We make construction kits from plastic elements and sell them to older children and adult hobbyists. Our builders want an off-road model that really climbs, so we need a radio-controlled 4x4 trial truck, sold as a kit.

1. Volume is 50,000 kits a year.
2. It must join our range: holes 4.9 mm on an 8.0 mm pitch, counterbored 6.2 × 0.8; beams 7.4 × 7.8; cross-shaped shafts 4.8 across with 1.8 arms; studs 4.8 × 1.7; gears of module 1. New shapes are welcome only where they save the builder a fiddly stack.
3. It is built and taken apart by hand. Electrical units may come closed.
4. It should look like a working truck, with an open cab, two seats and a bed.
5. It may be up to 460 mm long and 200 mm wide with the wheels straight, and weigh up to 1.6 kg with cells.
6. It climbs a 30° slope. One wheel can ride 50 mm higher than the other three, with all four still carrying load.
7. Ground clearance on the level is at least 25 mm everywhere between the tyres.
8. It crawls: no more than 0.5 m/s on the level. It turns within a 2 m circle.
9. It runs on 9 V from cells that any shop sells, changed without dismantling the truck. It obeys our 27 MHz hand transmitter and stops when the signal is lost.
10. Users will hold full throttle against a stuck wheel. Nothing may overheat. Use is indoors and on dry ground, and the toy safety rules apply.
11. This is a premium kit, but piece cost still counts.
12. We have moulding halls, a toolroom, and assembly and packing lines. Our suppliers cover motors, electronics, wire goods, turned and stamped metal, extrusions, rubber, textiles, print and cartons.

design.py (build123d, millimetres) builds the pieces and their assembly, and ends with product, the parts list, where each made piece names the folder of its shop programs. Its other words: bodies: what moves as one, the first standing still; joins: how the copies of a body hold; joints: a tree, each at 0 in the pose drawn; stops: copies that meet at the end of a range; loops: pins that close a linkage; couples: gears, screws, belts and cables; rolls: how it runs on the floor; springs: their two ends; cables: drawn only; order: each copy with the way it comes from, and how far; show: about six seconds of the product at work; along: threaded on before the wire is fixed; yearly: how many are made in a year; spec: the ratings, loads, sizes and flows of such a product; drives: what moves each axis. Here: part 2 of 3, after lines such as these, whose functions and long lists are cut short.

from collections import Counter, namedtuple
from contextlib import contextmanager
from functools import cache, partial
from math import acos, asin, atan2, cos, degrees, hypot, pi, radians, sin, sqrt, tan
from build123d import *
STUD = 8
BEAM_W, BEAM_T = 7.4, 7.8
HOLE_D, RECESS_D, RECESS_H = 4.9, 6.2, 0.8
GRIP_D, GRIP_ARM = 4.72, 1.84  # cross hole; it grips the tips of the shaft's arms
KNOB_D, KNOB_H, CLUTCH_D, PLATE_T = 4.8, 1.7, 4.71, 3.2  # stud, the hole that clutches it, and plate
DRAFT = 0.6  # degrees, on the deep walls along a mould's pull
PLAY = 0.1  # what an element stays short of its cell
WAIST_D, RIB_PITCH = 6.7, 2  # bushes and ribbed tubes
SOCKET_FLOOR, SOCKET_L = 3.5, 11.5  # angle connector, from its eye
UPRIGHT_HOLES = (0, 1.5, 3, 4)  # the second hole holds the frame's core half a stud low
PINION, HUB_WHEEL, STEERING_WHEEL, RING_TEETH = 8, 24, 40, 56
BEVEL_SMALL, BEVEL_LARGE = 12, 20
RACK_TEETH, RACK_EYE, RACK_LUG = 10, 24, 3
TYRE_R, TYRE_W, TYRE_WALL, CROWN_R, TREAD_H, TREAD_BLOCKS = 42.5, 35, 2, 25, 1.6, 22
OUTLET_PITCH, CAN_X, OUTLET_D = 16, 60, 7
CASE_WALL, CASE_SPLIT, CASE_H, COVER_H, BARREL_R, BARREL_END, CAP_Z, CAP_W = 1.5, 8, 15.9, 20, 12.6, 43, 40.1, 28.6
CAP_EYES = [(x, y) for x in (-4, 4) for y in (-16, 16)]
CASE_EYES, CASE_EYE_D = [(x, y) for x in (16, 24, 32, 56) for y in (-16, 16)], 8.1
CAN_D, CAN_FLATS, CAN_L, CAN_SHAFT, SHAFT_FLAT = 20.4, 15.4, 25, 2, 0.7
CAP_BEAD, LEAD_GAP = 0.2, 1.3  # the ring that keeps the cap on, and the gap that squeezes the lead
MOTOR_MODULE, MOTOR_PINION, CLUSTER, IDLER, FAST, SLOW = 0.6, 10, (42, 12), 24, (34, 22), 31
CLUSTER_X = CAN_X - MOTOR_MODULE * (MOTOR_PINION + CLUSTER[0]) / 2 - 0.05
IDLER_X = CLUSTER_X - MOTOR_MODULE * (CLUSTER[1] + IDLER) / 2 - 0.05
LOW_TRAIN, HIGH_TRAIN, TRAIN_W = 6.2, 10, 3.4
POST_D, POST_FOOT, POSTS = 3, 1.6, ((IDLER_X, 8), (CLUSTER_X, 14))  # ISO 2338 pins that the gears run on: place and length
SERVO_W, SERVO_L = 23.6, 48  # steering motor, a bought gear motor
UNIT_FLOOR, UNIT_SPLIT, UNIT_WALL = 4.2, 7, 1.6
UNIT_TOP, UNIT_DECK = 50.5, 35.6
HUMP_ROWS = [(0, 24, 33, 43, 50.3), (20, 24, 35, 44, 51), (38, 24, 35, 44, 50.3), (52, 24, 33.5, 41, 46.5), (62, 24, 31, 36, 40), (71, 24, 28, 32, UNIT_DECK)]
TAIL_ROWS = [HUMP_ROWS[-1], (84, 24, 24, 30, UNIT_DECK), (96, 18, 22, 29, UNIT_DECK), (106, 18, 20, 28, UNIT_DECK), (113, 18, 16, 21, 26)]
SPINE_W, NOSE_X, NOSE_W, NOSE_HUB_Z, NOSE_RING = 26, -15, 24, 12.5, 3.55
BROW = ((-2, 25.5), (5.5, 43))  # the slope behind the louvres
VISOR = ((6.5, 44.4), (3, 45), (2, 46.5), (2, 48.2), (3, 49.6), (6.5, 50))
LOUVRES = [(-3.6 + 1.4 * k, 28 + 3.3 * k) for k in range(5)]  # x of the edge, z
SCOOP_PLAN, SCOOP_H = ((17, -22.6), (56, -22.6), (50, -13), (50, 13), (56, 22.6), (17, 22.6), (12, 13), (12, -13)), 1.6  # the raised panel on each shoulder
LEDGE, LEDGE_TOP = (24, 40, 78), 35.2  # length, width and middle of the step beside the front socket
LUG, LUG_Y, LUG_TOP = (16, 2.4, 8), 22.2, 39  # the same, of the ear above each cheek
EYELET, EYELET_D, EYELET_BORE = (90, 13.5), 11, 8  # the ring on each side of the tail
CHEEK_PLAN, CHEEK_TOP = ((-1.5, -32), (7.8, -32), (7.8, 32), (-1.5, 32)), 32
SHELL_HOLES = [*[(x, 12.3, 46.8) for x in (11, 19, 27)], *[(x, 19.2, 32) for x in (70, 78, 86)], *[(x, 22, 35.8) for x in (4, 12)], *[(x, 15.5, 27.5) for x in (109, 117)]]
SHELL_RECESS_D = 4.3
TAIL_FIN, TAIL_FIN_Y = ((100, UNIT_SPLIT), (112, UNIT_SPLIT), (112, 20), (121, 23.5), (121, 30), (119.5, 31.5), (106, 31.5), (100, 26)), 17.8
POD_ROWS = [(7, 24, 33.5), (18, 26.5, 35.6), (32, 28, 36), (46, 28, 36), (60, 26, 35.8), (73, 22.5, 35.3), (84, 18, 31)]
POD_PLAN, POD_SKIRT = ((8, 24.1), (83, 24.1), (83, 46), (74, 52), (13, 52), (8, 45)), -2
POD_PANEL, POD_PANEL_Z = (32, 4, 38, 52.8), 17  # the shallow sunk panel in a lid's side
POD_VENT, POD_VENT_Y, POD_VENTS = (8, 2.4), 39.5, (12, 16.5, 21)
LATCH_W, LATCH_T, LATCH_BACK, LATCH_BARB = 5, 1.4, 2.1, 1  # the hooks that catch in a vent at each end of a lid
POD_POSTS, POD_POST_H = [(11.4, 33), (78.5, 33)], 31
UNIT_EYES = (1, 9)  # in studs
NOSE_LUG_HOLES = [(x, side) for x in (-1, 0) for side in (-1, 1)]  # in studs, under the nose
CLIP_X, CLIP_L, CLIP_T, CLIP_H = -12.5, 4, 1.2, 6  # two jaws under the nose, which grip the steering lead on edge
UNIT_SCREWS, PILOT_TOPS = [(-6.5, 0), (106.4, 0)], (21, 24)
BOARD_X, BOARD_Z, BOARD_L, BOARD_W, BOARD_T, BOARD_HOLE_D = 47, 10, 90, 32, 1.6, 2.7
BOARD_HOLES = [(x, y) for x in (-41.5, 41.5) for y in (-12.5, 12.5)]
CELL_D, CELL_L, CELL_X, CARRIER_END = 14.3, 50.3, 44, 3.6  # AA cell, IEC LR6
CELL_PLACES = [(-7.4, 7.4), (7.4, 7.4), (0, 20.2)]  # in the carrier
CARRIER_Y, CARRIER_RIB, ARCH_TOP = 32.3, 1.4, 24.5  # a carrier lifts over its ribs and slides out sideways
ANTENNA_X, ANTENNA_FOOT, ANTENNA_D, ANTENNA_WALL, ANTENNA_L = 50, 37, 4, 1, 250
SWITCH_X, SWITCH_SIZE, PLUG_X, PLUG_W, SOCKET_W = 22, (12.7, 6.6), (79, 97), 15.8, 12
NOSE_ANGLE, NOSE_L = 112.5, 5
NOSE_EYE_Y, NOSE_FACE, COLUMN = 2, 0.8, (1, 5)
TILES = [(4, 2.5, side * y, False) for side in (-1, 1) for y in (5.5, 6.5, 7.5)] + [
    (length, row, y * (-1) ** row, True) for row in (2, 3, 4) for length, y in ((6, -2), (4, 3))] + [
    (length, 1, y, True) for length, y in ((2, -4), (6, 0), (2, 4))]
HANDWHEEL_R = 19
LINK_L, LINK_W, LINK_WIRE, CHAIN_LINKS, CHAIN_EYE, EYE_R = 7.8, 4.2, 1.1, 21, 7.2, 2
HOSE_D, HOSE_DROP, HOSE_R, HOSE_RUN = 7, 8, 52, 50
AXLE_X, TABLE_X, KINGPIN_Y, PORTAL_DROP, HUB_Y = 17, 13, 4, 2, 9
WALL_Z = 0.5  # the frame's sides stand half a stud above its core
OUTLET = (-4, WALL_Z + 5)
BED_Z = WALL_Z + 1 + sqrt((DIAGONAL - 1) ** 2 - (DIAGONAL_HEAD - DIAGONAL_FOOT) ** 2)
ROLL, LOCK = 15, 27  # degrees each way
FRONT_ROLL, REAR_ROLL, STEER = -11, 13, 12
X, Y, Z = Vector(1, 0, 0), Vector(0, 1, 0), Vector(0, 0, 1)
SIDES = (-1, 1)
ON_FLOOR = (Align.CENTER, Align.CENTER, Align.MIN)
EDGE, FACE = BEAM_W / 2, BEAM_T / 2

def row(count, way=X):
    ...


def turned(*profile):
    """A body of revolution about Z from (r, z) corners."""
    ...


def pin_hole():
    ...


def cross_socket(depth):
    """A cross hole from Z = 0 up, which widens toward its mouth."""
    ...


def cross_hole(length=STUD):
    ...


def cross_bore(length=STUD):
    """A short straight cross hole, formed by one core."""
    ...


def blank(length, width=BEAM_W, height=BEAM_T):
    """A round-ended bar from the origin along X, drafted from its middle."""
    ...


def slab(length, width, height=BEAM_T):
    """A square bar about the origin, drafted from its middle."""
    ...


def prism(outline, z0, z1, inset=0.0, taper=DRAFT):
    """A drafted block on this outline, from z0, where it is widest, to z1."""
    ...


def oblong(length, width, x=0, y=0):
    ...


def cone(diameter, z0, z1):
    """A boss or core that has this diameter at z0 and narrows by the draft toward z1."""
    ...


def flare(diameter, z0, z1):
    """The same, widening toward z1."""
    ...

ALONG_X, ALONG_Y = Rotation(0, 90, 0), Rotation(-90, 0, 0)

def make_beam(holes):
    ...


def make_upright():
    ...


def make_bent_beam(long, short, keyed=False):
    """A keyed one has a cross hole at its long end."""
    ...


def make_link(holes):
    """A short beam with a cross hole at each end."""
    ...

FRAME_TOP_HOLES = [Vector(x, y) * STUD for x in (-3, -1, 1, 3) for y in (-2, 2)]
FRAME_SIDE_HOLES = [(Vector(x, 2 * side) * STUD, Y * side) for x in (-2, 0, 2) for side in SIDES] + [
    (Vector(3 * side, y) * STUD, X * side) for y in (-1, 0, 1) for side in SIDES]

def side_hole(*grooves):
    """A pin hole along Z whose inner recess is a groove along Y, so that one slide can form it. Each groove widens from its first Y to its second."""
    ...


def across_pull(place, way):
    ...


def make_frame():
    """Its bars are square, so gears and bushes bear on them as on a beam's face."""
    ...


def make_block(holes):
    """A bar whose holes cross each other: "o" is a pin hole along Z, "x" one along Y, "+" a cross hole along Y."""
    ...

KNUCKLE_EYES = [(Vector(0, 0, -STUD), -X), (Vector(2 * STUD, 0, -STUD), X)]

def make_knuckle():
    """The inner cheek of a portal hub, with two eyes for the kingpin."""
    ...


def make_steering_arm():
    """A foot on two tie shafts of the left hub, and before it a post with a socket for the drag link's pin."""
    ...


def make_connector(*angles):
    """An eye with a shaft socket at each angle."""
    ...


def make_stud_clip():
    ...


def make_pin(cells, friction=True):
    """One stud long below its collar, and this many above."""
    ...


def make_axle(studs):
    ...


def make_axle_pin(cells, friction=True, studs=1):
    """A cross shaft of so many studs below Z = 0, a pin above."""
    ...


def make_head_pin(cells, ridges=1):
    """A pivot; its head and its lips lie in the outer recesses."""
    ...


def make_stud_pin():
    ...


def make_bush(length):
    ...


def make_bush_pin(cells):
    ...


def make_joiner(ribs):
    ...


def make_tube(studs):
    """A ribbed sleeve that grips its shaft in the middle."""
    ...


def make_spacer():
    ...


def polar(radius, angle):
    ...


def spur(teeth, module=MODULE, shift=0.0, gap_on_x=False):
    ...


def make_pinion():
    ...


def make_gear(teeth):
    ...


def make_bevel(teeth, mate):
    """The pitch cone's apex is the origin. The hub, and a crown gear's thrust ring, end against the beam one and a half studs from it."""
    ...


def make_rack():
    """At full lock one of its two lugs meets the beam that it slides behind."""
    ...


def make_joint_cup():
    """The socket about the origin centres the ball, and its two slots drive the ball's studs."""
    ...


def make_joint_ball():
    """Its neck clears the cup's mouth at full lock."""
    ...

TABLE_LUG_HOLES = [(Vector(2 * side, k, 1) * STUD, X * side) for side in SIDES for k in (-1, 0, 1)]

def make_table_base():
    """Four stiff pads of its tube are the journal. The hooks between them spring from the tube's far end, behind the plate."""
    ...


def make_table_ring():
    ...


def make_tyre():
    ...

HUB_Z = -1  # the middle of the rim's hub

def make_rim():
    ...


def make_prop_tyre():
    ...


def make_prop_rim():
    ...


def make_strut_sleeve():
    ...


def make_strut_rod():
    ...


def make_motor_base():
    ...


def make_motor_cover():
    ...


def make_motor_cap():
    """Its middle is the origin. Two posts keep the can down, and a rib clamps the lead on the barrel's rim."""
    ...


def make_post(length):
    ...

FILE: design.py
def make_can():
    """Can motor, size 130, standing on its front face."""
    with BuildPart() as can:
        Cylinder(CAN_D / 2, CAN_L, align=ON_FLOOR)
        Box(CAN_FLATS, 2 * CAN_D, 2 * CAN_L, mode=Mode.INTERSECT)
        Cylinder(3, 3)
        add(turned((0, CAN_L), (2.5, CAN_L), (2.5, CAN_L + 1.5), (0, CAN_L + 1.5)))
        with Locations(*[(5, side * 2, CAN_L) for side in SIDES]):
            Box(0.4, 2, 3.4, align=ON_FLOOR)
        with Locations((4, 0, CAN_L)):
            Box(1.8, 5, 1.4, align=ON_FLOOR)  # the capacitor across the tags
        add(turned((0, -2), (1.05, -2), (1.05, 1), (6.1, 1), (6.1, CAN_L - 4), (0, CAN_L - 4)), mode=Mode.SUBTRACT)
    return can.part


def make_rotor():
    tip = HIGH_TRAIN - CASE_H
    with BuildPart() as rotor:
        add(turned((0, tip), (CAN_SHAFT / 2 - 0.2, tip), (CAN_SHAFT / 2, tip + 0.2), (CAN_SHAFT / 2, 1.1), (6, 1.1), (6, CAN_L - 4.1), (0, CAN_L - 4.1)))
        with Locations((SHAFT_FLAT, 0, tip)):
            Box(CAN_SHAFT, CAN_SHAFT, TRAIN_W, align=(Align.MIN, Align.CENTER, Align.MIN), mode=Mode.SUBTRACT)
    return rotor.part


def train(teeth, z, gap_on_x=False):
    return Pos(0, 0, z) * spur(teeth, MOTOR_MODULE, {MOTOR_PINION: 0.3, CLUSTER[0]: -0.3, CLUSTER[1]: 0.15, IDLER: -0.15, FAST[0]: 0.15}.get(teeth, 0), gap_on_x)


def make_motor_pinion():
    with BuildPart() as gear:
        extrude(train(MOTOR_PINION, HIGH_TRAIN), TRAIN_W)
        Cylinder(CAN_SHAFT / 2 - 0.01, 2 * COVER_H, mode=Mode.SUBTRACT)
        with Locations((SHAFT_FLAT, 0, HIGH_TRAIN)):
            Box(0.5, CAN_SHAFT, TRAIN_W, align=(Align.MIN, Align.CENTER, Align.MIN))
    return gear.part


def make_cluster():
    top = CASE_H - CASE_WALL - PLAY
    with BuildPart() as gear:
        extrude(train(CLUSTER[1], LOW_TRAIN), HIGH_TRAIN - LOW_TRAIN)
        extrude(train(CLUSTER[0], HIGH_TRAIN, True), TRAIN_W)
        add(turned((3, HIGH_TRAIN + 1.6), (10, HIGH_TRAIN + 1.6), (10, top), (3, top)), mode=Mode.SUBTRACT)
        add(cone(POST_D + 0.3, LOW_TRAIN, top), mode=Mode.SUBTRACT)
    return gear.part


def make_idler():
    with BuildPart() as gear:
        extrude(train(IDLER, LOW_TRAIN, True), TRAIN_W)
        add(cone(POST_D + 0.25, LOW_TRAIN, HIGH_TRAIN), mode=Mode.SUBTRACT)
    return gear.part


def make_outlet(fast):
    with BuildPart() as gear:
        if fast:
            extrude(train(FAST[0], LOW_TRAIN), TRAIN_W)
            extrude(train(FAST[1], LOW_TRAIN + TRAIN_W), HIGH_TRAIN - LOW_TRAIN)
        else:
            extrude(train(SLOW, HIGH_TRAIN, True), TRAIN_W)
        add(cone(OUTLET_D, HIGH_TRAIN, COVER_H))
        add(cone(OUTLET_D, HIGH_TRAIN, PLAY))
        with Locations((0, 0, HIGH_TRAIN)):
            add(cross_hole(COVER_H), mode=Mode.SUBTRACT)
    return gear.part


def make_servo():
    """The steering gear motor, its face on Z = 0 and its body below."""
    with BuildPart() as case:
        with BuildSketch():
            RectangleRounded(SERVO_W, SERVO_W, 4)
        extrude(amount=-SERVO_L)
        chamfer(case.edges().group_by(Axis.Z)[0], 3)
        with BuildSketch(Plane.YZ):
            with Locations(*[(side * SERVO_W / 2, -SERVO_L + 17) for side in SIDES]):
                Rectangle(1.2, 38)
        extrude(amount=5, both=True, mode=Mode.SUBTRACT)
        with GridLocations(2 * STUD, 0, 2, 1):
            with Locations((0, 0, PLAY - STUD / 2)):
                add(pin_hole(), mode=Mode.SUBTRACT)
        add(turned((0, 0), (3.4, 0), (3.4, -9), (4.1, -9), (4.1, -11.1), (0, -11.1)), mode=Mode.SUBTRACT)
    return case.part


def make_servo_output():
    with BuildPart() as hub:
        add(turned((0, -0.1), (3.3, -0.1), (3.3, -9.1), (4, -9.1), (4, -11), (0, -11)))
        with Locations((0, 0, -STUD / 2)):
            add(cross_bore(), mode=Mode.SUBTRACT)
    return hub.part


# Receiver unit, drawn where it stands on the bed


def house(x, half, side, shoulder, spine, wall):
    """The shell's section, or with a wall that of its room."""
    foot = UNIT_SPLIT - (1 if wall else 0)
    corners = [(half - wall, foot), (half - wall - 0.6, side - wall / 2), (SPINE_W / 2 + 0.4 - wall * 1.5, shoulder - wall * 0.6), (SPINE_W / 2 - wall * 1.5, spine - 1 - wall * 0.8),
               (SPINE_W / 2 - 1 - wall * 1.3, spine - wall * 1.15)]
    return Face(Wire.make_polygon([(x, y, z) for y, z in corners] + [(x, -y, z) for y, z in reversed(corners)]))


@cache
def across_nose(profile, wall):
    """This side view, as wide as the nose, which narrows forward and upward."""
    half = NOSE_W / 2
    with BuildPart() as body:
        with BuildSketch(Plane.XZ):
            Polygon(*profile, align=None)
        extrude(amount=NOSE_W, both=True)
        add(prism(((-30, 0.6 - half), (20, -0.4 - half), (20, 0.4 + half), (-30, half - 0.6)), UNIT_SPLIT - 2, 60, wall, 1), mode=Mode.INTERSECT)
    return body.part


@cache
def unit_body(wall):
    front, rear, foot, ((low_x, low_z), (high_x, high_z)) = HUMP_ROWS[0][0], TAIL_ROWS[-1][0], UNIT_SPLIT - wall, BROW
    nose = [(NOSE_X + wall, foot), (NOSE_X + wall + 0.4, 18 - wall / 2), (-8.5 + wall / 2, 24 - wall), (low_x + wall, low_z - wall), (low_x + wall, 31), (6, 31), (6, foot)]
    with BuildPart() as body:
        loft([house(*station, wall) for station in HUMP_ROWS])
        loft([house(*station, wall) for station in TAIL_ROWS], ruled=True)
        add(prism(((front, -40), (rear, -40), (rear, 40), (front, 40)), UNIT_SPLIT - 2, 60, wall + 0.01, 1), mode=Mode.INTERSECT)
        add(prism(oblong(*LEDGE), 18, LEDGE_TOP - wall, wall, 1))
        add(prism(CHEEK_PLAN, foot, CHEEK_TOP - wall, wall, 1))
        add(across_nose(tuple(reversed(nose)), wall))
        with BuildSketch(Plane.XZ):
            Polygon((low_x + wall, low_z - wall), (high_x + wall, high_z - wall), (high_x + wall + 0.3, 60), (NOSE_X, 60), align=None)
        extrude(amount=40, both=True, mode=Mode.SUBTRACT)
    return body.part


@cache
def scoops():
    """A raised panel that follows each shoulder."""
    with BuildPart() as panels:
        loft([Face(Wire.make_polygon([(x, 12.6, shoulder - 0.5), (x, half - 1, side - 0.3), (x, half - 1, side + 0.4 + SCOOP_H), (x, 15.2, shoulder), (x, 12.6, shoulder + 0.3)]))
              for x, half, side, shoulder, _ in HUMP_ROWS])
        mirror(about=Plane.XZ)
        add(prism(SCOOP_PLAN, 28, 50, 0, 1), mode=Mode.INTERSECT)
    return panels.part


@cache
def eyelets():
    """A low ring on each of the tail's slanted sides."""
    (front, wide, *_), (rear, narrow, *_) = TAIL_ROWS[1:3]
    with BuildPart() as rings:
        with BuildSketch(Plane.XZ):
            with Locations(EYELET):
                Circle(EYELET_D / 2)
                Circle(EYELET_BORE / 2, mode=Mode.SUBTRACT)
        extrude(amount=wide + 2, both=True)
        add(prism(((front, -wide - 1.4), (rear, -narrow - 1.4), (rear, narrow + 1.4), (front, wide + 1.4)), UNIT_SPLIT, 30, 0, 1), mode=Mode.INTERSECT)
    return rings.part


def make_unit_shell():
    with BuildPart() as shell:
        add(unit_body(0))
        add([across_nose(VISOR, 0), scoops(), eyelets(), *[prism(oblong(*LUG, side * LUG_Y), 28, LUG_TOP, 0, 1) for side in SIDES]])
        with Locations(*[(x + 3, 0, z) for x, z in LOUVRES]):
            Box(6, NOSE_W - 3, 1.4)
        with BuildSketch(*[Plane.XZ.offset(side * 4.5 - 0.6) for side in SIDES]):
            Polygon((-5, 24.4), (-1.5, 24.4), (6.2, 42), (6.2, 45), (3.8, 45), align=None)
        extrude(amount=1.2)
        with GridLocations(0, 2 * TAIL_FIN_Y, 1, 2):
            add(tail_fin())
        add(unit_body(UNIT_WALL), mode=Mode.SUBTRACT)
        with BuildPart(mode=Mode.PRIVATE) as bosses:
            with Locations(*UNIT_SCREWS):
                add(flare(5.9, UNIT_FLOOR + UNIT_WALL, 50))
            with Locations((ANTENNA_X, 0)):
                add(flare(ANTENNA_D + 2.6, ANTENNA_FOOT - 1.2, 55))
            add(Pos(0, 0, -1.2) * unit_body(UNIT_WALL / 8), mode=Mode.INTERSECT)
        add(bosses.part)
        add([Pos(screw) * cone(2.3, UNIT_FLOOR, top) for screw, top in zip(UNIT_SCREWS, PILOT_TOPS)], mode=Mode.SUBTRACT)
        add([*shell_openings(), cell_arch(), nose_bore()], mode=Mode.SUBTRACT)
        with Locations((SWITCH_X, 0, UNIT_TOP)):
            Box(SWITCH_SIZE[0] + 2.4, SWITCH_SIZE[1] + 2.4, 2, align=ON_FLOOR, mode=Mode.SUBTRACT)
        with Locations(*[Plane((x, side * y, z), z_dir=Y * side).location for x, y, z in SHELL_HOLES for side in SIDES]):
            Cylinder(SHELL_RECESS_D / 2, 4.5, align=ON_FLOOR, mode=Mode.SUBTRACT)
    return shell.part


def nose_bore():
    """It takes a half bush's outer flange, and its ring snaps in behind the inner one."""
    return Pos(NOSE_X, 0, NOSE_HUB_Z) * ALONG_X * turned((0, -1), (EDGE + 0.05, -1), (EDGE + 0.05, 1.35), (NOSE_RING, 1.35), (NOSE_RING, 2.2), (0, 2.2))


@cache
def tail_fin():
    with BuildPart() as fin:
        with BuildSketch(Plane.XZ):
            Polygon(*TAIL_FIN, align=None)
        extrude(amount=2, both=True)
        add(prism(((99, -1.5), (123.5, -1.2), (123.5, 1.2), (99, 1.5)), UNIT_SPLIT, 32), mode=Mode.INTERSECT)
    return fin.part


@cache
def cell_arch():
    """The opening in each side of the shell, through which the cell carrier reaches."""
    return prism(oblong(CELL_L + 2 * CARRIER_END + 1.6, 60, CELL_X), UNIT_SPLIT - 1, ARCH_TOP)


@cache
def shell_openings():
    """Holes from above for the antenna, the switch and the two sockets."""
    grip = ANTENNA_D / 2 - 0.04
    return (Pos(ANTENNA_X, 0) * turned((0, ANTENNA_FOOT - 2), (2.1, ANTENNA_FOOT - 2), (0.7, ANTENNA_FOOT - 0.6), (0.7, ANTENNA_FOOT), (grip, ANTENNA_FOOT), (grip, ANTENNA_FOOT + 6),
                                       (grip + 0.15, 52), (0, 52)),
            prism(oblong(SWITCH_SIZE[0] + 2 * PLAY, SWITCH_SIZE[1] + 2 * PLAY, SWITCH_X), 47, 53, 0, 0),
            *[prism(oblong(SOCKET_W + 2 * PLAY, SOCKET_W + 2 * PLAY, x), 32, 37, 0, 0) for x in PLUG_X])


def unit_plan():
    (cheek_x, cheek_y), pod = CHEEK_PLAN[-1], POD_PLAN[:1:-1]
    side = [(NOSE_X, NOSE_W / 2), (cheek_x, NOSE_W / 2), (cheek_x, cheek_y), (pod[0][0], cheek_y), *pod, (pod[-1][0], 24.5), (96, 18), (100, 19.3), (TAIL_ROWS[-1][0], 19.3)]
    return (*[(x, -y) for x, y in side], *reversed(side))


UNIT_HOLES = [(Vector(x, y) * STUD, Y * (y / abs(y))) for x, y in (*[(x, 2 * side) for x in UNIT_EYES for side in SIDES], *NOSE_LUG_HOLES)]
LID_ENDS = ((POD_PLAN[0][0], -1), (POD_PLAN[1][0], 1))
LATCHES = [Location((x, side * POD_VENT_Y), (0, 0, 90 - 90 * end)) for x, end in LID_ENDS for side in SIDES]
LATCH_Z = POD_VENTS[1] - POD_VENT[1] / 2 - 0.2  # where a barb's ramp begins


@cache
def latch():
    """A hook behind the end wall of a lid, whose outer face is X = 0; both sides of its barb are ramps."""
    face, back, foot = -LATCH_BACK, -LATCH_BACK - LATCH_T, UNIT_FLOOR + 1
    with BuildPart() as hook:
        with BuildSketch(Plane.XZ):
            Polygon((back - 0.15, foot), (-1, foot), (-1, UNIT_SPLIT), (face, UNIT_SPLIT), (face, LATCH_Z), (face + LATCH_BARB, LATCH_Z + LATCH_BARB),
                    (face - 0.2, LATCH_Z + 2.6), (back, LATCH_Z + 2.6), align=None)
        extrude(amount=LATCH_W, both=True)
        add(prism(oblong(STUD, LATCH_W), foot, LATCH_Z + 3), mode=Mode.INTERSECT)
    return hook.part


def make_unit_base():
    floor = UNIT_FLOOR + UNIT_WALL
    with BuildPart() as base:
        add(prism(unit_plan(), UNIT_SPLIT, UNIT_FLOOR, 0, 0))
        add(prism(unit_plan(), UNIT_SPLIT, floor, UNIT_WALL, 0), mode=Mode.SUBTRACT)
        with GridLocations(0, 2 * POD_PLAN[3][1] - UNIT_WALL, 1, 2):
            add(prism(((14, -0.75), (67, -0.75), (67, 0.75), (14, 0.75)), UNIT_FLOOR, POD_SKIRT))
        with Locations(*[(BOARD_X + x, y) for x, y in BOARD_HOLES]):
            add(cone(4.6, floor, BOARD_Z))
            add(cone(1.75, BOARD_Z, UNIT_FLOOR), mode=Mode.SUBTRACT)
        with Locations(*[(x, side * y) for x, y in POD_POSTS for side in SIDES]):
            add(turned((0, floor), (1.85, floor), (1.85, UNIT_SPLIT + 1.6), (1.5, UNIT_SPLIT + 2.9), (0, UNIT_SPLIT + 2.9)))
        with Locations(*LATCHES):
            add(latch())
        with Locations(*[(CELL_X + end * (CELL_L / 2 + CARRIER_END + 0.8), side * (CARRIER_Y + k), floor) for end in SIDES for side in SIDES for k in (-6, 9)]):
            Box(1.4, 3, 2.8, align=ON_FLOOR)
        with Locations(*[(CELL_X + k, side * (CARRIER_Y + way * 15.5), floor) for k in (-27.6, 27.6) for side in SIDES for way in SIDES]):
            Box(3, 1.4, CARRIER_RIB, align=ON_FLOOR)
        with Locations(*UNIT_SCREWS):
            Cylinder(1.7, 2 * UNIT_SPLIT, mode=Mode.SUBTRACT)
        with Locations(*[(x * STUD, side * 2 * STUD) for x in UNIT_EYES for side in SIDES]):
            add(unit_eye(1))
        with Locations(*[(-STUD / 2, side * STUD) for side in SIDES]):
            add(unit_eye(2))
        with GridLocations(0, LEAD_GAP + CLIP_T, 1, 2):
            add(prism(oblong(CLIP_L, CLIP_T, CLIP_X), UNIT_FLOOR, UNIT_FLOOR - CLIP_H))
        with Locations(*[across_pull(*hole) for hole in UNIT_HOLES]):
            add(side_hole((STUD / 2, -STUD / 2)), mode=Mode.SUBTRACT)
    return base.part


@cache
def unit_eye(holes):
    with BuildPart() as eye:
        add(prism(oblong(holes * STUD - 2 * PLAY, BEAM_T), UNIT_FLOOR, -EDGE))
        with BuildSketch(Plane.XZ):
            with Locations((0, STUD - EDGE)):
                RectangleRounded(holes * STUD, 2 * STUD, EDGE)
        extrude(amount=STUD, both=True, mode=Mode.INTERSECT)
    return eye.part


def pod_section(x, side, top, wall):
    (_, inner), (_, outer), foot = POD_PLAN[0], POD_PLAN[3], UNIT_SPLIT - (1 if wall else 0)
    a, b, c, d = (x, inner - wall, foot), (x, outer - wall, foot), (x, outer - wall - 0.5, side - wall * 0.6), (x, inner - wall + 0.4, top - wall - 0.4)
    crest = (x, inner + 0.45 * (outer - inner), top - wall * 1.05 - 0.08 * (top - side))
    return Face(Wire([Edge.make_line(a, b), Edge.make_line(b, c), Edge.make_three_point_arc(c, crest, d), Edge.make_line(d, a)]))


@cache
def pod_body(wall):
    (front, _), (rear, _), corner, *_, opposite = POD_PLAN
    plan = ((front, 0), (rear, 0), corner, (POD_PLAN[3][0] - 3, POD_PLAN[3][1] + 2), (POD_PLAN[4][0] + 1.4, POD_PLAN[4][1] + 2), opposite)
    with BuildPart() as body:
        loft([pod_section(*station, wall) for station in POD_ROWS])
        add(prism(plan, UNIT_SPLIT - 2, 45, wall + 0.01, 1), mode=Mode.INTERSECT)
    return body.part


def lid_vents(end, reach=1):
    """Three windows through a lid's front wall, or the one through its rear wall."""
    (width, height), x = POD_VENT, POD_PLAN[end > 0][0] + end * (reach - LATCH_BACK) / 2
    return [prism(oblong(reach + LATCH_BACK, width, x, POD_VENT_Y), z - height / 2, z + height / 2, 0, 0) for z in (POD_VENTS if end < 0 else POD_VENTS[1:2])]


def make_pod(side):
    """The lid over three cells; two posts of the base locate it, and two hooks hold it."""
    with BuildPart() as pod:
        add(pod_body(0))
        add(pod_body(UNIT_WALL), mode=Mode.SUBTRACT)
        with BuildPart(mode=Mode.PRIVATE) as tubes:
            with Locations(*POD_POSTS):
                add(flare(6, UNIT_SPLIT, 40))
            add(Pos(0, 0, -1.2) * pod_body(UNIT_WALL / 8), mode=Mode.INTERSECT)
        add(tubes.part)
        with Locations(*POD_POSTS):
            add(cone(4, UNIT_SPLIT, POD_POST_H), mode=Mode.SUBTRACT)
        add([*lid_vents(-1), *lid_vents(1), prism(oblong(*POD_PANEL), 40, POD_PANEL_Z, 0, 1.4)], mode=Mode.SUBTRACT)
        if side < 0:
            mirror(about=Plane.XZ, mode=Mode.REPLACE)
    return pod.part


def make_board():
    with BuildPart() as board:
        with BuildSketch():
            RectangleRounded(BOARD_L, BOARD_W, 1.5)
            with Locations(*BOARD_HOLES):
                Circle(BOARD_HOLE_D / 2, mode=Mode.SUBTRACT)
        extrude(amount=BOARD_T)
    return board.part


def make_cell():
    """AA cell, IEC LR6."""
    with BuildPart() as cell:
        add(turned((0, 0), (6.75, 0), (CELL_D / 2, 0.5), (CELL_D / 2, 48.6), (6.75, 49.1), (2.55, 49.1), (2.55, CELL_L), (0, CELL_L)))
    return cell.part


def make_carrier():
    """A bought holder for three AA cells in series: two end plates with their contacts and two clips, on a spine."""
    half, radius, (_, (reach, low), (_, high)) = CELL_L / 2, CELL_D / 2, CELL_PLACES
    with BuildPart() as carrier:
        for end in SIDES:
            with BuildSketch(Plane.YZ.offset(end * (half + CARRIER_END))):
                with Locations(*CELL_PLACES):
                    Circle(low)
                Rectangle(4 * reach, low, align=(Align.CENTER, Align.MIN))
                Polygon(*CELL_PLACES, align=None)
            extrude(amount=-end * 1.6)
            with Locations(*[Plane((end * (half + 1), y, z), z_dir=X).location for y, z in CELL_PLACES]):
                Cylinder(2.5, 2)
        with BuildSketch(*[Plane.YZ.offset(end * half / 2) for end in SIDES]):
            Rectangle(2 * reach + 6, low + radius + 1, align=(Align.CENTER, Align.MIN))
            with Locations((0, high + 3)):
                Rectangle(CELL_D + 1.6, 10, align=(Align.CENTER, Align.MAX))
            with Locations(*CELL_PLACES):
                Circle(radius + 0.03, mode=Mode.SUBTRACT)
        extrude(amount=2, both=True)
        with Locations((0, 0, 11.65)):
            Cylinder(1.2, 2 * half + 5, rotation=(0, 90, 0))
    return carrier.part


def make_screw(diameter, length):
    """Pan-head screw for plastics."""
    head, height = diameter * 0.95, diameter * 0.83
    with BuildPart() as screw:
        add(turned((0, -length), (0.1 * diameter, -length), (diameter / 2, 0.8 * diameter - length), (diameter / 2, 0), (head, 0), (head, 0.58 * height), (0.66 * head, height), (0, height)))
    return screw.part


@cache
def lances(width, top):
    """The two sprung wedges of a snap-in part of this width, which catch under the panel."""
    half = width / 2
    with BuildPart() as wedges:
        with BuildSketch(Plane.YZ):
            Polygon((-half - 0.7, top), (-half, top - 2), (half, top - 2), (half + 0.7, top), align=None)
        extrude(amount=2, both=True)
    return wedges.part


def make_switch():
    with BuildPart() as switch:
        Box(*SWITCH_SIZE, 7, align=(Align.CENTER, Align.CENTER, Align.MAX))
        Box(SWITCH_SIZE[0] + 2, SWITCH_SIZE[1] + 2, 0.6, align=ON_FLOOR)
        add(lances(SWITCH_SIZE[1], -1.5))
        with Locations((2, 0, 0.6)):
            Box(3, 3, 1.4, align=ON_FLOOR)
        with Locations((-3, 0, -8.5), (3, 0, -8.5)):
            Box(0.5, 1.6, 3)
    return switch.part


def make_socket():
    """A 2 x 2 plate with metal in its studs."""
    with BuildPart() as socket:
        Box(SOCKET_W, SOCKET_W, 4, align=(Align.CENTER, Align.CENTER, Align.MAX))
        Box(PLUG_W, PLUG_W, 0.8, align=ON_FLOOR)
        add(lances(SOCKET_W, -2))
        with GridLocations(STUD, STUD, 2, 2):
            Cylinder(KNOB_D / 2, 0.8 + KNOB_H, align=ON_FLOOR)
    return socket.part


def make_plug():
    """The 2 x 2 contact plate at the end of a lead."""
    with BuildPart() as plug:
        Box(PLUG_W, PLUG_W, 5, align=ON_FLOOR)
        with GridLocations(STUD, STUD, 2, 2):
            Cylinder(KNOB_D / 2, 5 + KNOB_H, align=ON_FLOOR)
            Cylinder(CLUTCH_D / 2, KNOB_H + PLAY, align=ON_FLOOR, mode=Mode.SUBTRACT)
    return plug.part


def make_antenna():
    with BuildPart() as sleeve:
        Cylinder(ANTENNA_D / 2, ANTENNA_L, align=ON_FLOOR)
        Hole(ANTENNA_D / 2 - ANTENNA_WALL)
    return sleeve.part


def make_antenna_tip():
    """A soft round cap that keeps the tip out of eyes."""
    with BuildPart() as cap:
        with Locations((0, 0, -STUD)):
            Cylinder(ANTENNA_D / 2 + 0.8, STUD + 2.4, align=ON_FLOOR)
        fillet(cap.edges().group_by(Axis.Z)[-1], 2)
        Cylinder(ANTENNA_D / 2 - 0.04, STUD, align=(Align.CENTER, Align.CENTER, Align.MAX), mode=Mode.SUBTRACT)
    return cap.part


# Trim


def tile_knobs(length, down, across, lying):
    return [Vector(down, across) * STUD + (Y if lying else X) * side * (length - 1) * STUD / 2 for side in SIDES]


NOSE_EYES = [(x, side * NOSE_EYE_Y * STUD) for x in (0, NOSE_L * STUD) for side in SIDES]


def make_nose_plate():
    """The upper cross bar is the Y axis; X runs down the panel, and Z points forward."""
    back, column = NOSE_FACE - PLATE_T + 0.8, Vector(*COLUMN) * STUD
    with BuildPart() as plate:
        with Locations((NOSE_L * STUD / 2, 0, back)):
            Box((NOSE_L - 1) * STUD - 2 * PLAY, 16 * STUD - 2 * PLAY, NOSE_FACE - back, align=ON_FLOOR)
        with Locations(*[knob + Z * NOSE_FACE for tile in TILES for knob in tile_knobs(*tile)]):
            Cylinder(KNOB_D / 2, KNOB_H, align=ON_FLOOR)
        with Locations(*NOSE_EYES):
            add(nose_eye())
        with Locations(*[(x + (3.6 if x == 0 else -3.6), y, back) for x, y in NOSE_EYES]):
            Box(2, BEAM_W - 0.4, NOSE_FACE - back, align=ON_FLOOR)
        with Locations(column):
            add(cone(BEAM_W, back, -STUD))
            add(Pos(0, 0, back) * cross_socket(STUD).rotate(Axis.X, 180), mode=Mode.SUBTRACT)
    return plate.part


@cache
def nose_eye():
    with BuildPart() as eye:
        Cylinder(EDGE, STUD, rotation=(90, 0, 0))
        add(slab(2 * STUD, BEAM_T, STUD), mode=Mode.INTERSECT)
        Cylinder(HOLE_D / 2, STUD, rotation=(90, 0, 0), mode=Mode.SUBTRACT)
    return eye.part


def make_tile(studs):
    """The two-stud tile is open over its first stud."""
    with BuildPart() as tile:
        with BuildSketch():
            Rectangle(studs * STUD - 2 * PLAY, BEAM_T)
        extrude(amount=PLATE_T, taper=DRAFT)
        if studs > 1:
            chamfer(tile.edges().group_by(Axis.Z)[-1], 0.2)
        if studs == 2:
            add(Pos(-STUD / 2, 0) * flare(KNOB_D + 0.4, KNOB_H + PLAY, STUD), mode=Mode.SUBTRACT)
        if studs > 2:
            Box((studs - 2) * STUD, KNOB_D, 2 * (KNOB_H + PLAY), mode=Mode.SUBTRACT)
        with GridLocations((studs - 1) * STUD, 0, min(studs, 2), 1):
            Cylinder(CLUTCH_D / 2, 2 * (KNOB_H + PLAY), mode=Mode.SUBTRACT)
    return tile.part


def make_lamp():
    with BuildPart() as lamp:
        add(make_tile(1))
        with Locations((0, 0, PLATE_T)):
            Cylinder(KNOB_D / 2, KNOB_H, align=ON_FLOOR)
    return lamp.part


def make_handwheel():
    with BuildPart() as wheel:
        Torus(HANDWHEEL_R - 1.8, 1.8)
        add(slab(2 * HANDWHEEL_R - 3.6, 4.4, 2.6))
        with GridLocations(3 * STUD, 0, 2, 1):
            add(blank(0, 7, 4))
            Cylinder(HOLE_D / 2, 4, mode=Mode.SUBTRACT)
        add(blank(0))
        add(cross_hole(), mode=Mode.SUBTRACT)
    return wheel.part


def make_chain_link():
    with BuildPart() as link:
        with BuildSketch():
            SlotOverall(LINK_L, LINK_W)
            SlotOverall(LINK_L - 2 * LINK_WIRE, LINK_W - 2 * LINK_WIRE, mode=Mode.SUBTRACT)
        extrude(amount=LINK_WIRE / 2, both=True)
        chamfer(link.edges().filter_by(lambda edge: abs(edge.center().Z) > LINK_WIRE / 4), 0.25)
    return link.part


def make_chain_end():
    with BuildPart() as end:
        add(cone(BEAM_W, 0, PLATE_T))
        with Locations((0, 0, PLATE_T)):
            Cylinder(KNOB_D / 2, KNOB_H, align=ON_FLOOR)
        Cylinder(CLUTCH_D / 2, 2 * (KNOB_H + PLAY), mode=Mode.SUBTRACT)
        with BuildSketch():
            with Locations((CHAIN_EYE - EYE_R, 0)):
                Circle(EYE_R + LINK_WIRE / 2)
                Circle(EYE_R - LINK_WIRE / 2, mode=Mode.SUBTRACT)
        extrude(amount=LINK_WIRE)
    return end.part


def make_hose():
    """Corrugated hose: down from the origin, round a bend, and on along X."""
    with BuildPart() as hose:
        with BuildLine(Plane.XZ) as path:
            Line((0, 0), (0, -HOSE_DROP))
            JernArc((0, -HOSE_DROP), (0, -1), HOSE_R, 90)
            Line((HOSE_R, -HOSE_DROP - HOSE_R), (HOSE_R + HOSE_RUN, -HOSE_DROP - HOSE_R))
        line = path.wire()
        with BuildSketch():
            Circle(HOSE_D / 2 - 0.6)
        sweep(path=line)
        ribs = int(line.length / RIB_PITCH)
        with Locations(*[Plane(line @ ((k + 0.5) / ribs), Y, line % ((k + 0.5) / ribs)).location for k in range(ribs)]):
            Cylinder(HOSE_D / 2, RIB_PITCH * 0.55)
        with BuildSketch():
            Circle(GRIP_D / 2)
        sweep(path=line, mode=Mode.SUBTRACT)
    return hose.part


# The set: how each element is made, and where its holes and shanks lie

ABS, ACETAL, NYLON = "ABS", "acetal (POM)", "PA6"
COLOURS = {"dark grey": "#55595c plastic", "grey": "#a6abad plastic", "pale grey": "#b7bcb4 plastic", "black": "#18181a plastic", "blue": "#2f6cc0 plastic",
           "yellow": "#e2bd14 plastic", "red": "#c0241a plastic", "tan": "#d6c48e plastic", "clear": "clear", "rubber": "black rubber", "steel": "steel", "green": "green plastic"}
DARK, GREY, PALE, BLACK, BLUE, YELLOW, RED, TAN, CLEAR, RUBBER, STEEL, GREEN = COLOURS
SMOOTH = (GREY, TAN)  # pins of these colours turn freely; the others have friction ribs

# holes: middle, axis, "o" or "+", half depth; shanks: from and to along Z, "o" or "+"
Element = namedtuple("Element", "make facts holes shanks", defaults=((), ()))
rounds = lambda places, axis=Z: [(Vector(place), axis, "o", FACE) for place in places]
crosses = lambda places, axis=Z, half=FACE: [(Vector(place), axis, "+", half) for place in places]
MIDDLE = [(0, 0, 0)]


def moulded(make, material=ABS, holes=(), shanks=()):
    return Element(cache(make), {"material": material}, holes, shanks)


def bought(make, name, grams, holes=(), **facts):
    return Element(cache(make), {"bought": name, "grams": grams, **facts}, holes)


def block(holes, make=None):
    own = [(place, Z if hole == "o" else Y, hole.replace("x", "o"), FACE) for hole, place in zip(holes, row(len(holes)))]
    return moulded(make or partial(make_block, holes), ABS, own + (rounds([place for place, _ in KNUCKLE_EYES], X) if make else []))


def connector(*angles):
    ways = [Vector(*polar(1, radians(angle))) for angle in angles]
    return moulded(partial(make_connector, *angles), ABS, rounds(MIDDLE) + [(way * (SOCKET_FLOOR + STUD / 2), way, "+", FACE) for way in ways])


CAN_MOTOR = "can motor 130, 9 V 3 A stalled, with flatted shaft, thermal protector and 100 nF suppression capacitor"
GEAR_MOTOR = "gear motor M, 9 V 0.85 A stalled, 380 rpm"
CHAIN = "plastic toy chain, 21 closed links between two stud plates"
LOOSE_WHEEL = "toy wheel 110 x 60"
SET = {
    **{f"Beam {n}": moulded(partial(make_beam, n), ABS, rounds(row(n))) for n in (3, 5, 7, 9, 11, 13, 15)},
    **{f"Bent beam {a}x{b}": moulded(partial(make_bent_beam, a, b), ABS, rounds(row(a) + row(b, Y)[1:])) for a, b in ((3, 3), (5, 3))},
    "Bent beam 4x2": moulded(partial(make_bent_beam, 4, 2, keyed=True), ABS, rounds(row(3)) + crosses(row(4)[3:]) + rounds(row(2, Y)[1:])),
    **{f"Link {n}": moulded(partial(make_link, n), ABS, crosses(row(n)[::n - 1]) + rounds(row(n)[1:-1])) for n in (2, 3, 9)},
    "Upright": moulded(make_upright, ABS, rounds([X * STUD * k for k in UPRIGHT_HOLES])),
    "Frame": moulded(make_frame, ABS, rounds(FRAME_TOP_HOLES) + [(place, way, "o", FACE) for place, way in FRAME_SIDE_HOLES]),
    "Cross block": block("o+"),
    "Bearing block": block("xox"),
    "Portal bar": block("o+o+"),
    "Knuckle": block("+o+", make_knuckle),
    "Steering arm": moulded(make_steering_arm, ABS, crosses(MIDDLE, half=STUD) + crosses([(2 * STUD, 0, -STUD / 2)]) + crosses([(0, 2 * STUD, STUD / 2)], Y)),
    "End connector": connector(0),
    "Straight connector": connector(0, 180),
    "Corner connector": connector(0, 90),
    "Angle connector": connector(0, NOSE_ANGLE),
    "Wide connector": connector(0, 2 * (180 - NOSE_ANGLE)),
    "Stud clip": moulded(make_stud_clip, ABS, crosses(MIDDLE)),
    "Pin": moulded(partial(make_pin, 1), ACETAL, (), [(-STUD, STUD, "o")]),
    "Long pin": moulded(partial(make_pin, 2), ACETAL, (), [(-STUD, 2 * STUD, "o")]),
    "Axle pin": moulded(partial(make_axle_pin, 1), ACETAL, (), [(-STUD, 0, "+"), (0, STUD, "o")]),
    "Smooth pin": moulded(partial(make_pin, 1, friction=False), ACETAL, (), [(-STUD, STUD, "o")]),
    "Smooth long pin": moulded(partial(make_pin, 2, friction=False), ACETAL, (), [(-STUD, 2 * STUD, "o")]),
    "Smooth axle pin": moulded(partial(make_axle_pin, 1, friction=False, studs=2), ACETAL, (), [(-2 * STUD, 0, "+"), (0, STUD, "o")]),
    "Long axle pin": moulded(partial(make_axle_pin, 2), ACETAL, (), [(-STUD, 0, "+"), (0, 2 * STUD, "o")]),
    "Bush pin": moulded(partial(make_bush_pin, 2), ACETAL, (), [(0, 2 * STUD, "o")]),
    "Long bush pin": moulded(partial(make_bush_pin, 3), ACETAL, (), [(0, 3 * STUD, "o")]),
    "Pivot pin": moulded(partial(make_head_pin, 2), ACETAL, (), [(0, 2 * STUD, "o")]),
    "Long pivot pin": moulded(partial(make_head_pin, 3), ACETAL, (), [(0, 3 * STUD, "o")]),
    # A kingpin carries its hub in bending, so it is a whole tube with no ridge and no window
    "Kingpin": moulded(partial(make_head_pin, 3, ridges=0), ACETAL, (), [(STUD, 3 * STUD, "o")]),
    "Stud pin": moulded(make_stud_pin, ACETAL, (), [(0, STUD, "o")]),
    **{f"Axle {n}": moulded(partial(make_axle, n), ACETAL, (), [(-n * STUD / 2, n * STUD / 2, "+")]) for n in (2, 3, 4, 5, 6, 7, 8, 10, 12, 13)},
    # A jammed wheel's shaft takes the whole drive, which would twist an acetal one for good
    "Steel axle 6": Element(cache(partial(make_axle, 6)), {"material": "steel"}, (), [(-3 * STUD, 3 * STUD, "+")]),
    "Bush": moulded(partial(make_bush, STUD), ABS, crosses(MIDDLE)),

    "Half bush": moulded(partial(make_bush, STUD / 2), ABS, crosses(MIDDLE, half=2)),
    "Spacer": moulded(make_spacer, ABS, rounds(MIDDLE)),
    "Joiner": moulded(partial(make_joiner, False), ABS, crosses(MIDDLE, half=STUD)),
    "Ribbed joiner": moulded(partial(make_joiner, True), ABS, crosses(MIDDLE, half=STUD)),
    **{f"Ribbed tube {n}": moulded(partial(make_tube, n), ABS, crosses(MIDDLE, half=2)) for n in (3, 5)},
    "Gear 8": moulded(make_pinion, NYLON, crosses(MIDDLE)),
    **{f"Gear {n}": moulded(partial(make_gear, n), ACETAL, crosses(MIDDLE)) for n in (HUB_WHEEL, STEERING_WHEEL)},
    "Bevel gear 12": moulded(partial(make_bevel, BEVEL_SMALL, BEVEL_LARGE), NYLON, crosses([(0, 0, 9.5)], half=2.4)),
    "Bevel gear 20": moulded(partial(make_bevel, BEVEL_LARGE, BEVEL_SMALL), ACETAL, crosses([(0, 0, STUD)])),
    "Rack": moulded(make_rack, ACETAL, rounds([(-RACK_EYE, 0, 0), (RACK_EYE, 0, 0)])),
    "Joint cup": moulded(make_joint_cup, ACETAL, crosses([(0, 0, STUD)])),
    "Joint ball": moulded(make_joint_ball, NYLON, crosses([(0, 0, STUD)])),
    "Turntable base": moulded(make_table_base, ABS, [(place - Z * 2 * STUD, way, "o", FACE) for place, way in TABLE_LUG_HOLES]),
    "Turntable ring": moulded(make_table_ring, ACETAL, [(place, way, "o", FACE) for place, way in TABLE_LUG_HOLES]),
    "Rim": moulded(make_rim, ABS, crosses([(0, 0, HUB_Z)])),
    "Tyre": moulded(make_tyre, "TPE"),
    "Strut sleeve": moulded(make_strut_sleeve, ABS, rounds(MIDDLE)),
    "Strut rod": moulded(make_strut_rod, ACETAL, rounds(MIDDLE)),
    "Motor base": moulded(make_motor_base, ABS, rounds([(x, y, STUD / 2) for x, y in CASE_EYES])),
    "Motor cover": moulded(make_motor_cover, ABS, rounds([(x, y, 1.5 * STUD) for x, y in CASE_EYES])),
    "Motor cap": moulded(make_motor_cap, ABS, rounds(CAP_EYES)),
    "Motor pinion": moulded(make_motor_pinion, NYLON),
    "Cluster gear": moulded(make_cluster, ACETAL),
    "Idler gear": moulded(make_idler, NYLON),
    "Fast outlet": moulded(partial(make_outlet, True), ACETAL),
    "Slow outlet": moulded(partial(make_outlet, False), NYLON, crosses([(0, 0, HIGH_TRAIN)])),
    **{f"Gear post {n}": Element(cache(partial(make_post, n)), {"bought": f"ISO2338 {POST_D}x{n}"}) for _, n in POSTS},
    "Motor can": bought(make_can, CAN_MOTOR, 15),
    "Motor rotor": bought(make_rotor, CAN_MOTOR, 7),
    "Steering motor": bought(make_servo, GEAR_MOTOR, 29, rounds([(side * STUD, 0, PLAY - STUD / 2) for side in SIDES])),
    "Steering motor hub": bought(make_servo_output, GEAR_MOTOR, 2, crosses([(0, 0, -STUD / 2)])),
    "Receiver base": moulded(make_unit_base, ABS, rounds([(x * STUD, side * 2 * STUD, 0) for x in UNIT_EYES for side in SIDES], Y)),
    "Receiver shell": moulded(make_unit_shell),
    "Left cell lid": moulded(partial(make_pod, -1)),
    "Right cell lid": moulded(partial(make_pod, 1)),
    "Receiver board": Element(cache(make_board), {"material": "FR4"}),
    "Antenna": Element(cache(make_antenna), {"material": "PP"}),
    "Antenna tip": bought(make_antenna_tip, "push-on end cap for 4 mm tube", 0.2, material="PVC"),
    "Cell": Element(cache(make_cell), {"bought": "CELL AA", "grams": 24}),
    "Board screw": Element(cache(partial(make_screw, 2.2, 6.5)), {"bought": "TAPPING 2.2x6.5"}),
    "Shell screw": Element(cache(partial(make_screw, 2.9, 9.5)), {"bought": "TAPPING 2.9x9.5"}),
    "Cell carrier": bought(make_carrier, "holder for 3 AA cells with spring contacts and leads", 8),
    "Power switch": bought(make_switch, "snap-in slide switch 28 V 6 A", 2),
    "Outlet socket": bought(make_socket, "snap-in 2 x 2 contact plate socket 9 V 6 A", 1),
    "Drive plug": bought(make_plug, "2 x 2 contact plate plug 9 V 6 A on a two-core lead", 2),
    "Steering plug": bought(make_plug, "2 x 2 contact plate plug 9 V 2 A on a flat lead", 2),
    "Nose plate": moulded(make_nose_plate, ABS, crosses([Vector(*COLUMN) * STUD - Z * 5], half=3)),
    **{f"Tile {n}": moulded(partial(make_tile, n)) for n in (2, 4, 6)},
    "Lamp": moulded(make_lamp, "PC"),
    "Steering wheel": moulded(make_handwheel, ABS, crosses(MIDDLE)),
    "Chain link dark grey": bought(make_chain_link, CHAIN, 0.02, material=ACETAL),
    "Chain end dark grey": bought(make_chain_end, CHAIN, 0.2, material=ACETAL),
    "Hose": bought(make_hose, "corrugated hose 7 mm", 2, crosses([(0, 0, -STUD / 2)]), material="PP"),
    "Loose tyre": bought(make_prop_tyre, LOOSE_WHEEL, 110, material="rubber", prop=True),
    "Loose rim": bought(make_prop_rim, LOOSE_WHEEL, 25, material="ABS", prop=True),
}


# Building: each call lays an element and writes its step into the order of assembly

Copy = namedtuple("Copy", "name piece kind body level")
laid, pieces, joins, joints, couples, loops, springs, cables, counts, named = [], {}, [], [], [], [], [], [], Counter(), {}
order, spring_lengths = [], {}
pages, sites = [order], [(Location(), "frame")]


def stance():
    lean, hub = radians(FRONT_ROLL - REAR_ROLL), HUB_Y * STUD - HUB_Z
    swung = Rot(degrees(lean), 0, 0) * Pos(-AXLE_X * STUD, KINGPIN_Y * STUD, 0) * Rot(0, 0, STEER) * Pos(0, hub - KINGPIN_Y * STUD, -PORTAL_DROP * STUD)
    pitch = 0
    for _ in range(8):
        front, rear = Rot(0, pitch, 0) * swung, Rot(0, pitch, 0) * Pos(AXLE_X * STUD, 0, -PORTAL_DROP * STUD)
        low = front.position.Z - CROWN_R - (TYRE_R - CROWN_R) * sqrt(1 - front.y_axis.direction.Z ** 2)
        pitch += degrees((rear.position.Z - TYRE_R - low) / (2 * AXLE_X * STUD))
    return Pos(0, 0, TYRE_R - rear.position.Z) * Rot(0, pitch, 0) * Rot(-REAR_ROLL, 0, 0)


pose = {"frame": stance()}


def spot(at, z=Z, x=None):
    return Location(Plane(Vector(at) * STUD, x if x is not None else (Y if abs(z.X) > 0.9 else X), z))


def point(at, body=None):
    return (pose[body or sites[-1][1]] * sites[-1][0] * Pos(Vector(at) * STUD)).position


def heading(way, body=None):
    return (point(way, body) - point((0, 0, 0), body)) / STUD


def listed(vector):
    return [round(value, 10) for value in vector]


@contextmanager
def site(place=Location(), body=None):
    sites.append((sites[-1][0] * place, body or sites[-1][1]))
    yield
    sites.pop()


def step(names, come, travel, body=None, **more):
    entry = {"put": list(names), **more}
    if isinstance(come, list):
        entry["path"] = [listed(heading(move, body)) for move in come]
    elif come is not None and pages[-1]:
        entry.update({"from": listed(heading(come, body)), "travel": travel})
    pages[-1].append(entry)


@contextmanager
def group(name, come, travel=12):
    """What is built aside and then put on as one."""
    pages.append([])
    yield
    steps = pages.pop()
    pages[-1].append({"group": name, "steps": steps})
    step(["@" + name], come, travel)


def lay(kind, colour, at=(0, 0, 0), z=Z, x=None, body=None):
    facts = SET[kind].facts
    piece = kind if "bought" in facts or colour in (RUBBER, STEEL, GREEN, CLEAR) else f"{kind} {colour}"
    if colour in SMOOTH and f"Smooth {kind.lower()}" in SET:
        kind = f"Smooth {kind.lower()}"
    folder = {} if "bought" in facts else {"folder": kind.lower().replace(" ", "_")}
    pieces[piece] = {**folder, **facts, "finish": COLOURS[colour]}
    counts[piece] += 1
    laid.append(Copy(f"{piece}-{counts[piece]}", piece, kind, body or sites[-1][1], sites[-1][0] * spot(at, z, x)))
    return laid[-1].name


def put(kind, colour, at=(0, 0, 0), z=Z, x=None, come=None, travel=9, body=None, pins=None):
    """Lays an element that comes from this side, by default along its Z; pins, by hole and colour, go in first."""
    come = z if come is None else come
    for shade in dict.fromkeys((pins or {}).values()):
        holes = [(spot(at, z, x) * Pos(SET[kind].holes[k][0])).position / STUD for k in pins if pins[k] == shade]
        several("Pin", shade, [hole - come / 2 for hole in holes], come, travel=min(travel, 9))
    name = lay(kind, colour, at, z, x, body)
    step([name], come, travel, body)
    return name


def several(kind, colour, places, z, come=None, travel=9, x=None, body=None):
    names = [lay(kind, colour, at, z, x, body) for at in places]
    step(names, z if come is None else come, travel, body)
    return names


def black(*holes):
    return dict.fromkeys(holes, BLACK)


def beam(holes, colour, first, along, come, pins=None, **more):
    return put(f"Beam {holes}", colour, first, come, along, pins=pins, **more)


def bent(size, colour, corner, long, short, come, pins=None, travel=9):
    return put(f"Bent beam {size}", colour, corner, long.cross(short), long, come, travel, pins=pins)


def axle(studs, colour, middle, come, x=None, travel=None, **more):
    return put(f"Axle {studs}", colour, middle, come, x, travel=travel or studs * STUD, **more)


def joint(name, on, at, axis, value=0.0, span=None, kind="hinge", **more):
    """A joint of this site, and the body of the same name that it moves; value and span count from the level truck."""
    here = sites[-1][0] * spot(at, axis)
    pose[name] = pose[on] * here * (Rot(0, 0, value) if kind == "hinge" else Pos(0, 0, value)) * here.inverse()
    joints.append({"name": name, "type": kind, "on": on, "moves": name, "at": listed(point(at, on)), "axis": listed(heading(axis, on)), **more})
    if span:
        joints[-1]["range"] = [round(end - value, 2) for end in span]
    return name


def geared(follows, drive, ratio, follower, driver):
    couples.append({"follows": follows, "drive": drive, "ratio": round(ratio, 5), "between": [follower, driver]})


def closes(first, second, at, axis):
    loops.append({"between": [first, second], "at": listed(point(at, first)), "axis": listed(heading(axis, first))})


END = {-1: "front", 1: "rear"}
SIDE = {-1: "left", 1: "right"}
BEVEL_RATIO, PORTAL_RATIO, STEERING_RATIO = BEVEL_LARGE / BEVEL_SMALL, HUB_WHEEL / PINION, STEERING_WHEEL / PINION
BED = Pos(0, 0, BED_Z * STUD)


# Central frame


def table_bracket(end, side):
    """Five cross blocks on a shaft: the outer two are pinned to the frames, two of the inner three to the turntable."""
    with group(f"{END[end]} {SIDE[side]} bracket", Y * side):
        axle(5, GREY, (11 * end, 3 * side, 0), Z)
        for z in (-2, -1, 0, 1, 2):
            colour, x, way = (DARK, 10, end) if abs(z) == 2 else (GREY, 12, -end)
            put("Cross block", colour, (x * end, 3 * side, z), Y, X * way, Z, (3 - z) * STUD)


def frame_block(end):
    """Three frames and the beams between them, pinned from above and below into one block that neither shears nor pitches. Those beams are."""
    put("Frame", DARK, (6 * end, 0, 0))
    for way, through, short in ((1, (5, 9), ()), (-1, (7,), (5, 9))):
        several("Long pin", BLACK, [(x * end, 2 * side, way / 2) for x in through for side in SIDES], Z * way)
        for side in SIDES:
            beam(5, DARK, (5 * end, 2 * side, way), X * end, Z * way, travel=17)
        for x in short:
            several("Pin", BLACK, [(x * end, 2 * side, 1.5 * way) for side in SIDES], Z * way)
        put("Frame", DARK, (8 * end, 0, 2 * way), come=Z * way)


def frame_end(end):
    """A block of frames between uprights, and the turntable that an axle swings on."""
    frame_block(end)
    several("Pin", BLACK, [(10 * end, -2.5, z) for z in (-2, 2)], -Y)
    table_bracket(end, -1)
    several("Pin", BLACK, [(12 * end, -2.5, z) for z in SIDES], Y)
    with group(f"{END[end]} turntable", Y):
        base = put("Turntable base", GREY, (TABLE_X * end, 0, 0), X * end, Y)
        ring = put("Turntable ring", BLACK, (TABLE_X * end, 0, 0), X * end, Z, body=f"{END[end]} axle")
        joins.append([base, ring, "snap"])
    several("Pin", BLACK, [(10 * end, 2.5, z) for z in (-2, 2)] + [(12 * end, 2.5, z) for z in SIDES], Y)
    table_bracket(end, 1)
    for side in SIDES:
        out = Y * side
        beam(7, DARK, (8 * end, 3 * side, -2), Z, out, {0: BLACK if side < 0 else GREY, 2: BLACK, 4: BLACK})
        for x in (4, 6):
            put("Upright", DARK, (x * end, 3 * side, WALL_Z - 2), out, Z, pins=black(1))
        beam(5, DARK, (5 * end, 3 * side, WALL_Z - 2), Z, out)
        for x, colour in ((4, GREY), (5, TAN)):
            several("Pin", colour, [(x * end, 3.5 * side, WALL_Z + height) for height in (-2, 2)], out)


def wall_beams(side):
    beam(11, DARK, (-5, 4 * side, WALL_Z - 2), X, Y * side)
    beam(13, DARK, (-6, 4 * side, WALL_Z + 2), X, Y * side)


def wall_brace(side, come):
    """It stands on two pins of the floor, and holds the wall's upper beam square to the lower."""
    bent("5x3", GREY, (0, 3 * side, WALL_Z - 2), Z, X, come, travel=17)


def drive_motor(side):
    """Its case is closed round the gears and the can; the right one lies upside down."""
    name, x, z = f"{SIDE[side]} motor", *OUTLET
    with group(name, Y), site(spot((x, 2.5 * side, z), Y * side)):
        at = lambda x, z=0: (x / STUD, 0, z / STUD)
        shafts = {part: joint(f"{name} {part}", "frame", at(x), Z * side) for part, x in (("outlet", OUTLET_PITCH), ("idler", IDLER_X), ("cluster", CLUSTER_X), ("rotor", CAN_X))}
        base = put("Motor base", BLACK)
        joins.extend([put(f"Gear post {length}", STEEL, at(x, POST_FOOT)), base, "press"] for x, length in POSTS)
        idler = put("Idler gear", PALE, at(IDLER_X), body=shafts["idler"])
        fast = put("Fast outlet", RED, at(OUTLET_PITCH), travel=14, body=shafts["outlet"])
        slow = put("Slow outlet", RED, travel=14, body="cross shaft")
        cluster = put("Cluster gear", PALE, at(CLUSTER_X), travel=12, body=shafts["cluster"])
        with group(f"{name} cover", Z, 14):
            cover = put("Motor cover", BLACK)
            can, rotor = lay("Motor can", STEEL, at(CAN_X, CASE_H)), lay("Motor rotor", STEEL, at(CAN_X, CASE_H), body=shafts["rotor"])
            step([can, rotor], Z, 36)
            pinion = put("Motor pinion", PALE, at(CAN_X), come=-Z, body=shafts["rotor"])
            cap = put("Motor cap", BLACK, at(CAN_X, CAP_Z + FACE))
    joins.extend([[base, cover, "press"], [cover, cap, "snap"], [rotor, pinion, "press"]])
    geared(shafts["outlet"], "cross shaft", -SLOW / FAST[1], fast, slow)
    geared(shafts["idler"], shafts["outlet"], -FAST[0] / IDLER, idler, fast)
    geared(shafts["cluster"], shafts["idler"], -IDLER / CLUSTER[1], cluster, idler)
    geared(shafts["rotor"], shafts["cluster"], -CLUSTER[0] / MOTOR_PINION, pinion, cluster)
    named[name] = [can, rotor]


def motor_mounts(side, motor_pins):
    """The rear one's long pin also takes the head of the wall's brace."""
    out = Y * side
    put("Long axle pin", BLUE, (0, 4.5 * side, WALL_Z + 2), -out, come=out, travel=17)
    for corner in (-1, 3):
        bent("4x2", DARK, (corner, 5 * side, WALL_Z + 2), -X, Z, out, {0: BLUE, 2: BLACK, **motor_pins})


def central_frame():
    """Built in layers from the left side to the right."""
    x, z = OUTLET
    for end, roll in ((-1, FRONT_ROLL), (1, REAR_ROLL)):
        joint(f"{END[end]} axle", "frame", (TABLE_X * end, 0, 0), X, roll, (-ROLL, ROLL), lifted=True)
    joint("main shaft", "frame", (0, 0, 0), X)
    joint("upright shaft", "frame", (x, 0, 2), Z)
    joint("cross shaft", "frame", (x, 0, z), Y)

    frame_end(-1)
    wall_beams(-1)
    several("Long pin", GREY, [(k, -3.5, WALL_Z - 2) for k in (-2, 2)], Y)
    put("Long pin", BLACK, (0, -3.5, WALL_Z - 2), Y)
    wall_brace(-1, Y)
    put("Frame", GREY, (0, 0, WALL_Z - 2), come=Y, travel=17)
    several("Pin", BLUE, [(x - 0.5, y, 2) for y in SIDES], X)
    put("Bearing block", DARK, (x, -1, 2), Z, Y, X)
    with group("rear end", Y):
        frame_end(1)
    with group("right brace", Y, 17):
        wall_brace(1, Y)
        put("Long pin", BLACK, (0, 3.5, WALL_Z - 2), -Y, come=Y, travel=17)
    several("Long pin", GREY, [(k, 3.5, WALL_Z - 2) for k in (-2, 2)], -Y, Y, 17)
    wall_beams(1)

    with site(body="main shaft"):
        crown_gear = put("Bevel gear 20", TAN, (x, 0, 0), -X, come=[-X * 2 * STUD, Z * 4 * STUD])
        put("Joiner", GREY, (x - 2.5, 0, 0), X, come=Z, travel=30)  # takes the crown gear's thrust
        put("Joiner", GREY, (0, 0, 0), X, come=Z, travel=30)
        for end in SIDES:
            put("Bush", GREY, (8 * end, 0, 0), X, come=Z, travel=30)
            axle(12, BLACK, (6 * end, 0, 0), X * end, travel=14 * STUD)
    low_pinion = put("Bevel gear 12", TAN, (x, 0, 0), Z, come=[X * 2 * STUD, Z * 2 * STUD], body="upright shaft")
    put("Half bush", GREY, (x, 0, 2.75), body="upright shaft")

    motor_mounts(-1, {})
    several("Pin", BLUE, [(k, -4.5, WALL_Z + 3) for k in (-1, 3)], Y)
    drive_motor(-1)
    several("Pin", BLACK, [(k, -2.5, WALL_Z + 3) for k in (-2, 0)], Y)
    with group("motor bridge", Y):
        put("Frame", DARK, (0, 0, WALL_Z + 3))
        several("Pin", BLUE, [(x + 0.5, y, WALL_Z + 3) for y in SIDES], -X)
        put("Bearing block", DARK, (x, -1, WALL_Z + 3), Z, Y, -X)
    with site(body="upright shaft"):
        top_gear = put("Bevel gear 20", YELLOW, (x, 0, z), -Z, come=Z)
        axle(4, BLACK, (x, 0, 3), Z)
    with site(body="cross shaft"):
        top_pinion = put("Bevel gear 12", TAN, (x, 0, z), Y, come=Z)
        several("Bush", GREY, [(x, 2 * side, z) for side in SIDES], Y, Z)
    several("Pin", BLACK, [(k, 2.5, WALL_Z + 3) for k in (-2, 0)], Y)
    drive_motor(1)
    motor_mounts(1, {4: BLUE})
    axle(10, BLACK, (x, 0, z), -Y, body="cross shaft")
    for side in SIDES:
        put("Pin", GREY, (-2, 4.5 * side, z + 2), Y * side)
        put("Cross block", GREY, (3, 5 * side, z + 2), Y * side, Z, pins=black(0))
    geared("upright shaft", "main shaft", BEVEL_RATIO, low_pinion, crown_gear)
    geared("cross shaft", "upright shaft", BEVEL_RATIO, top_pinion, top_gear)
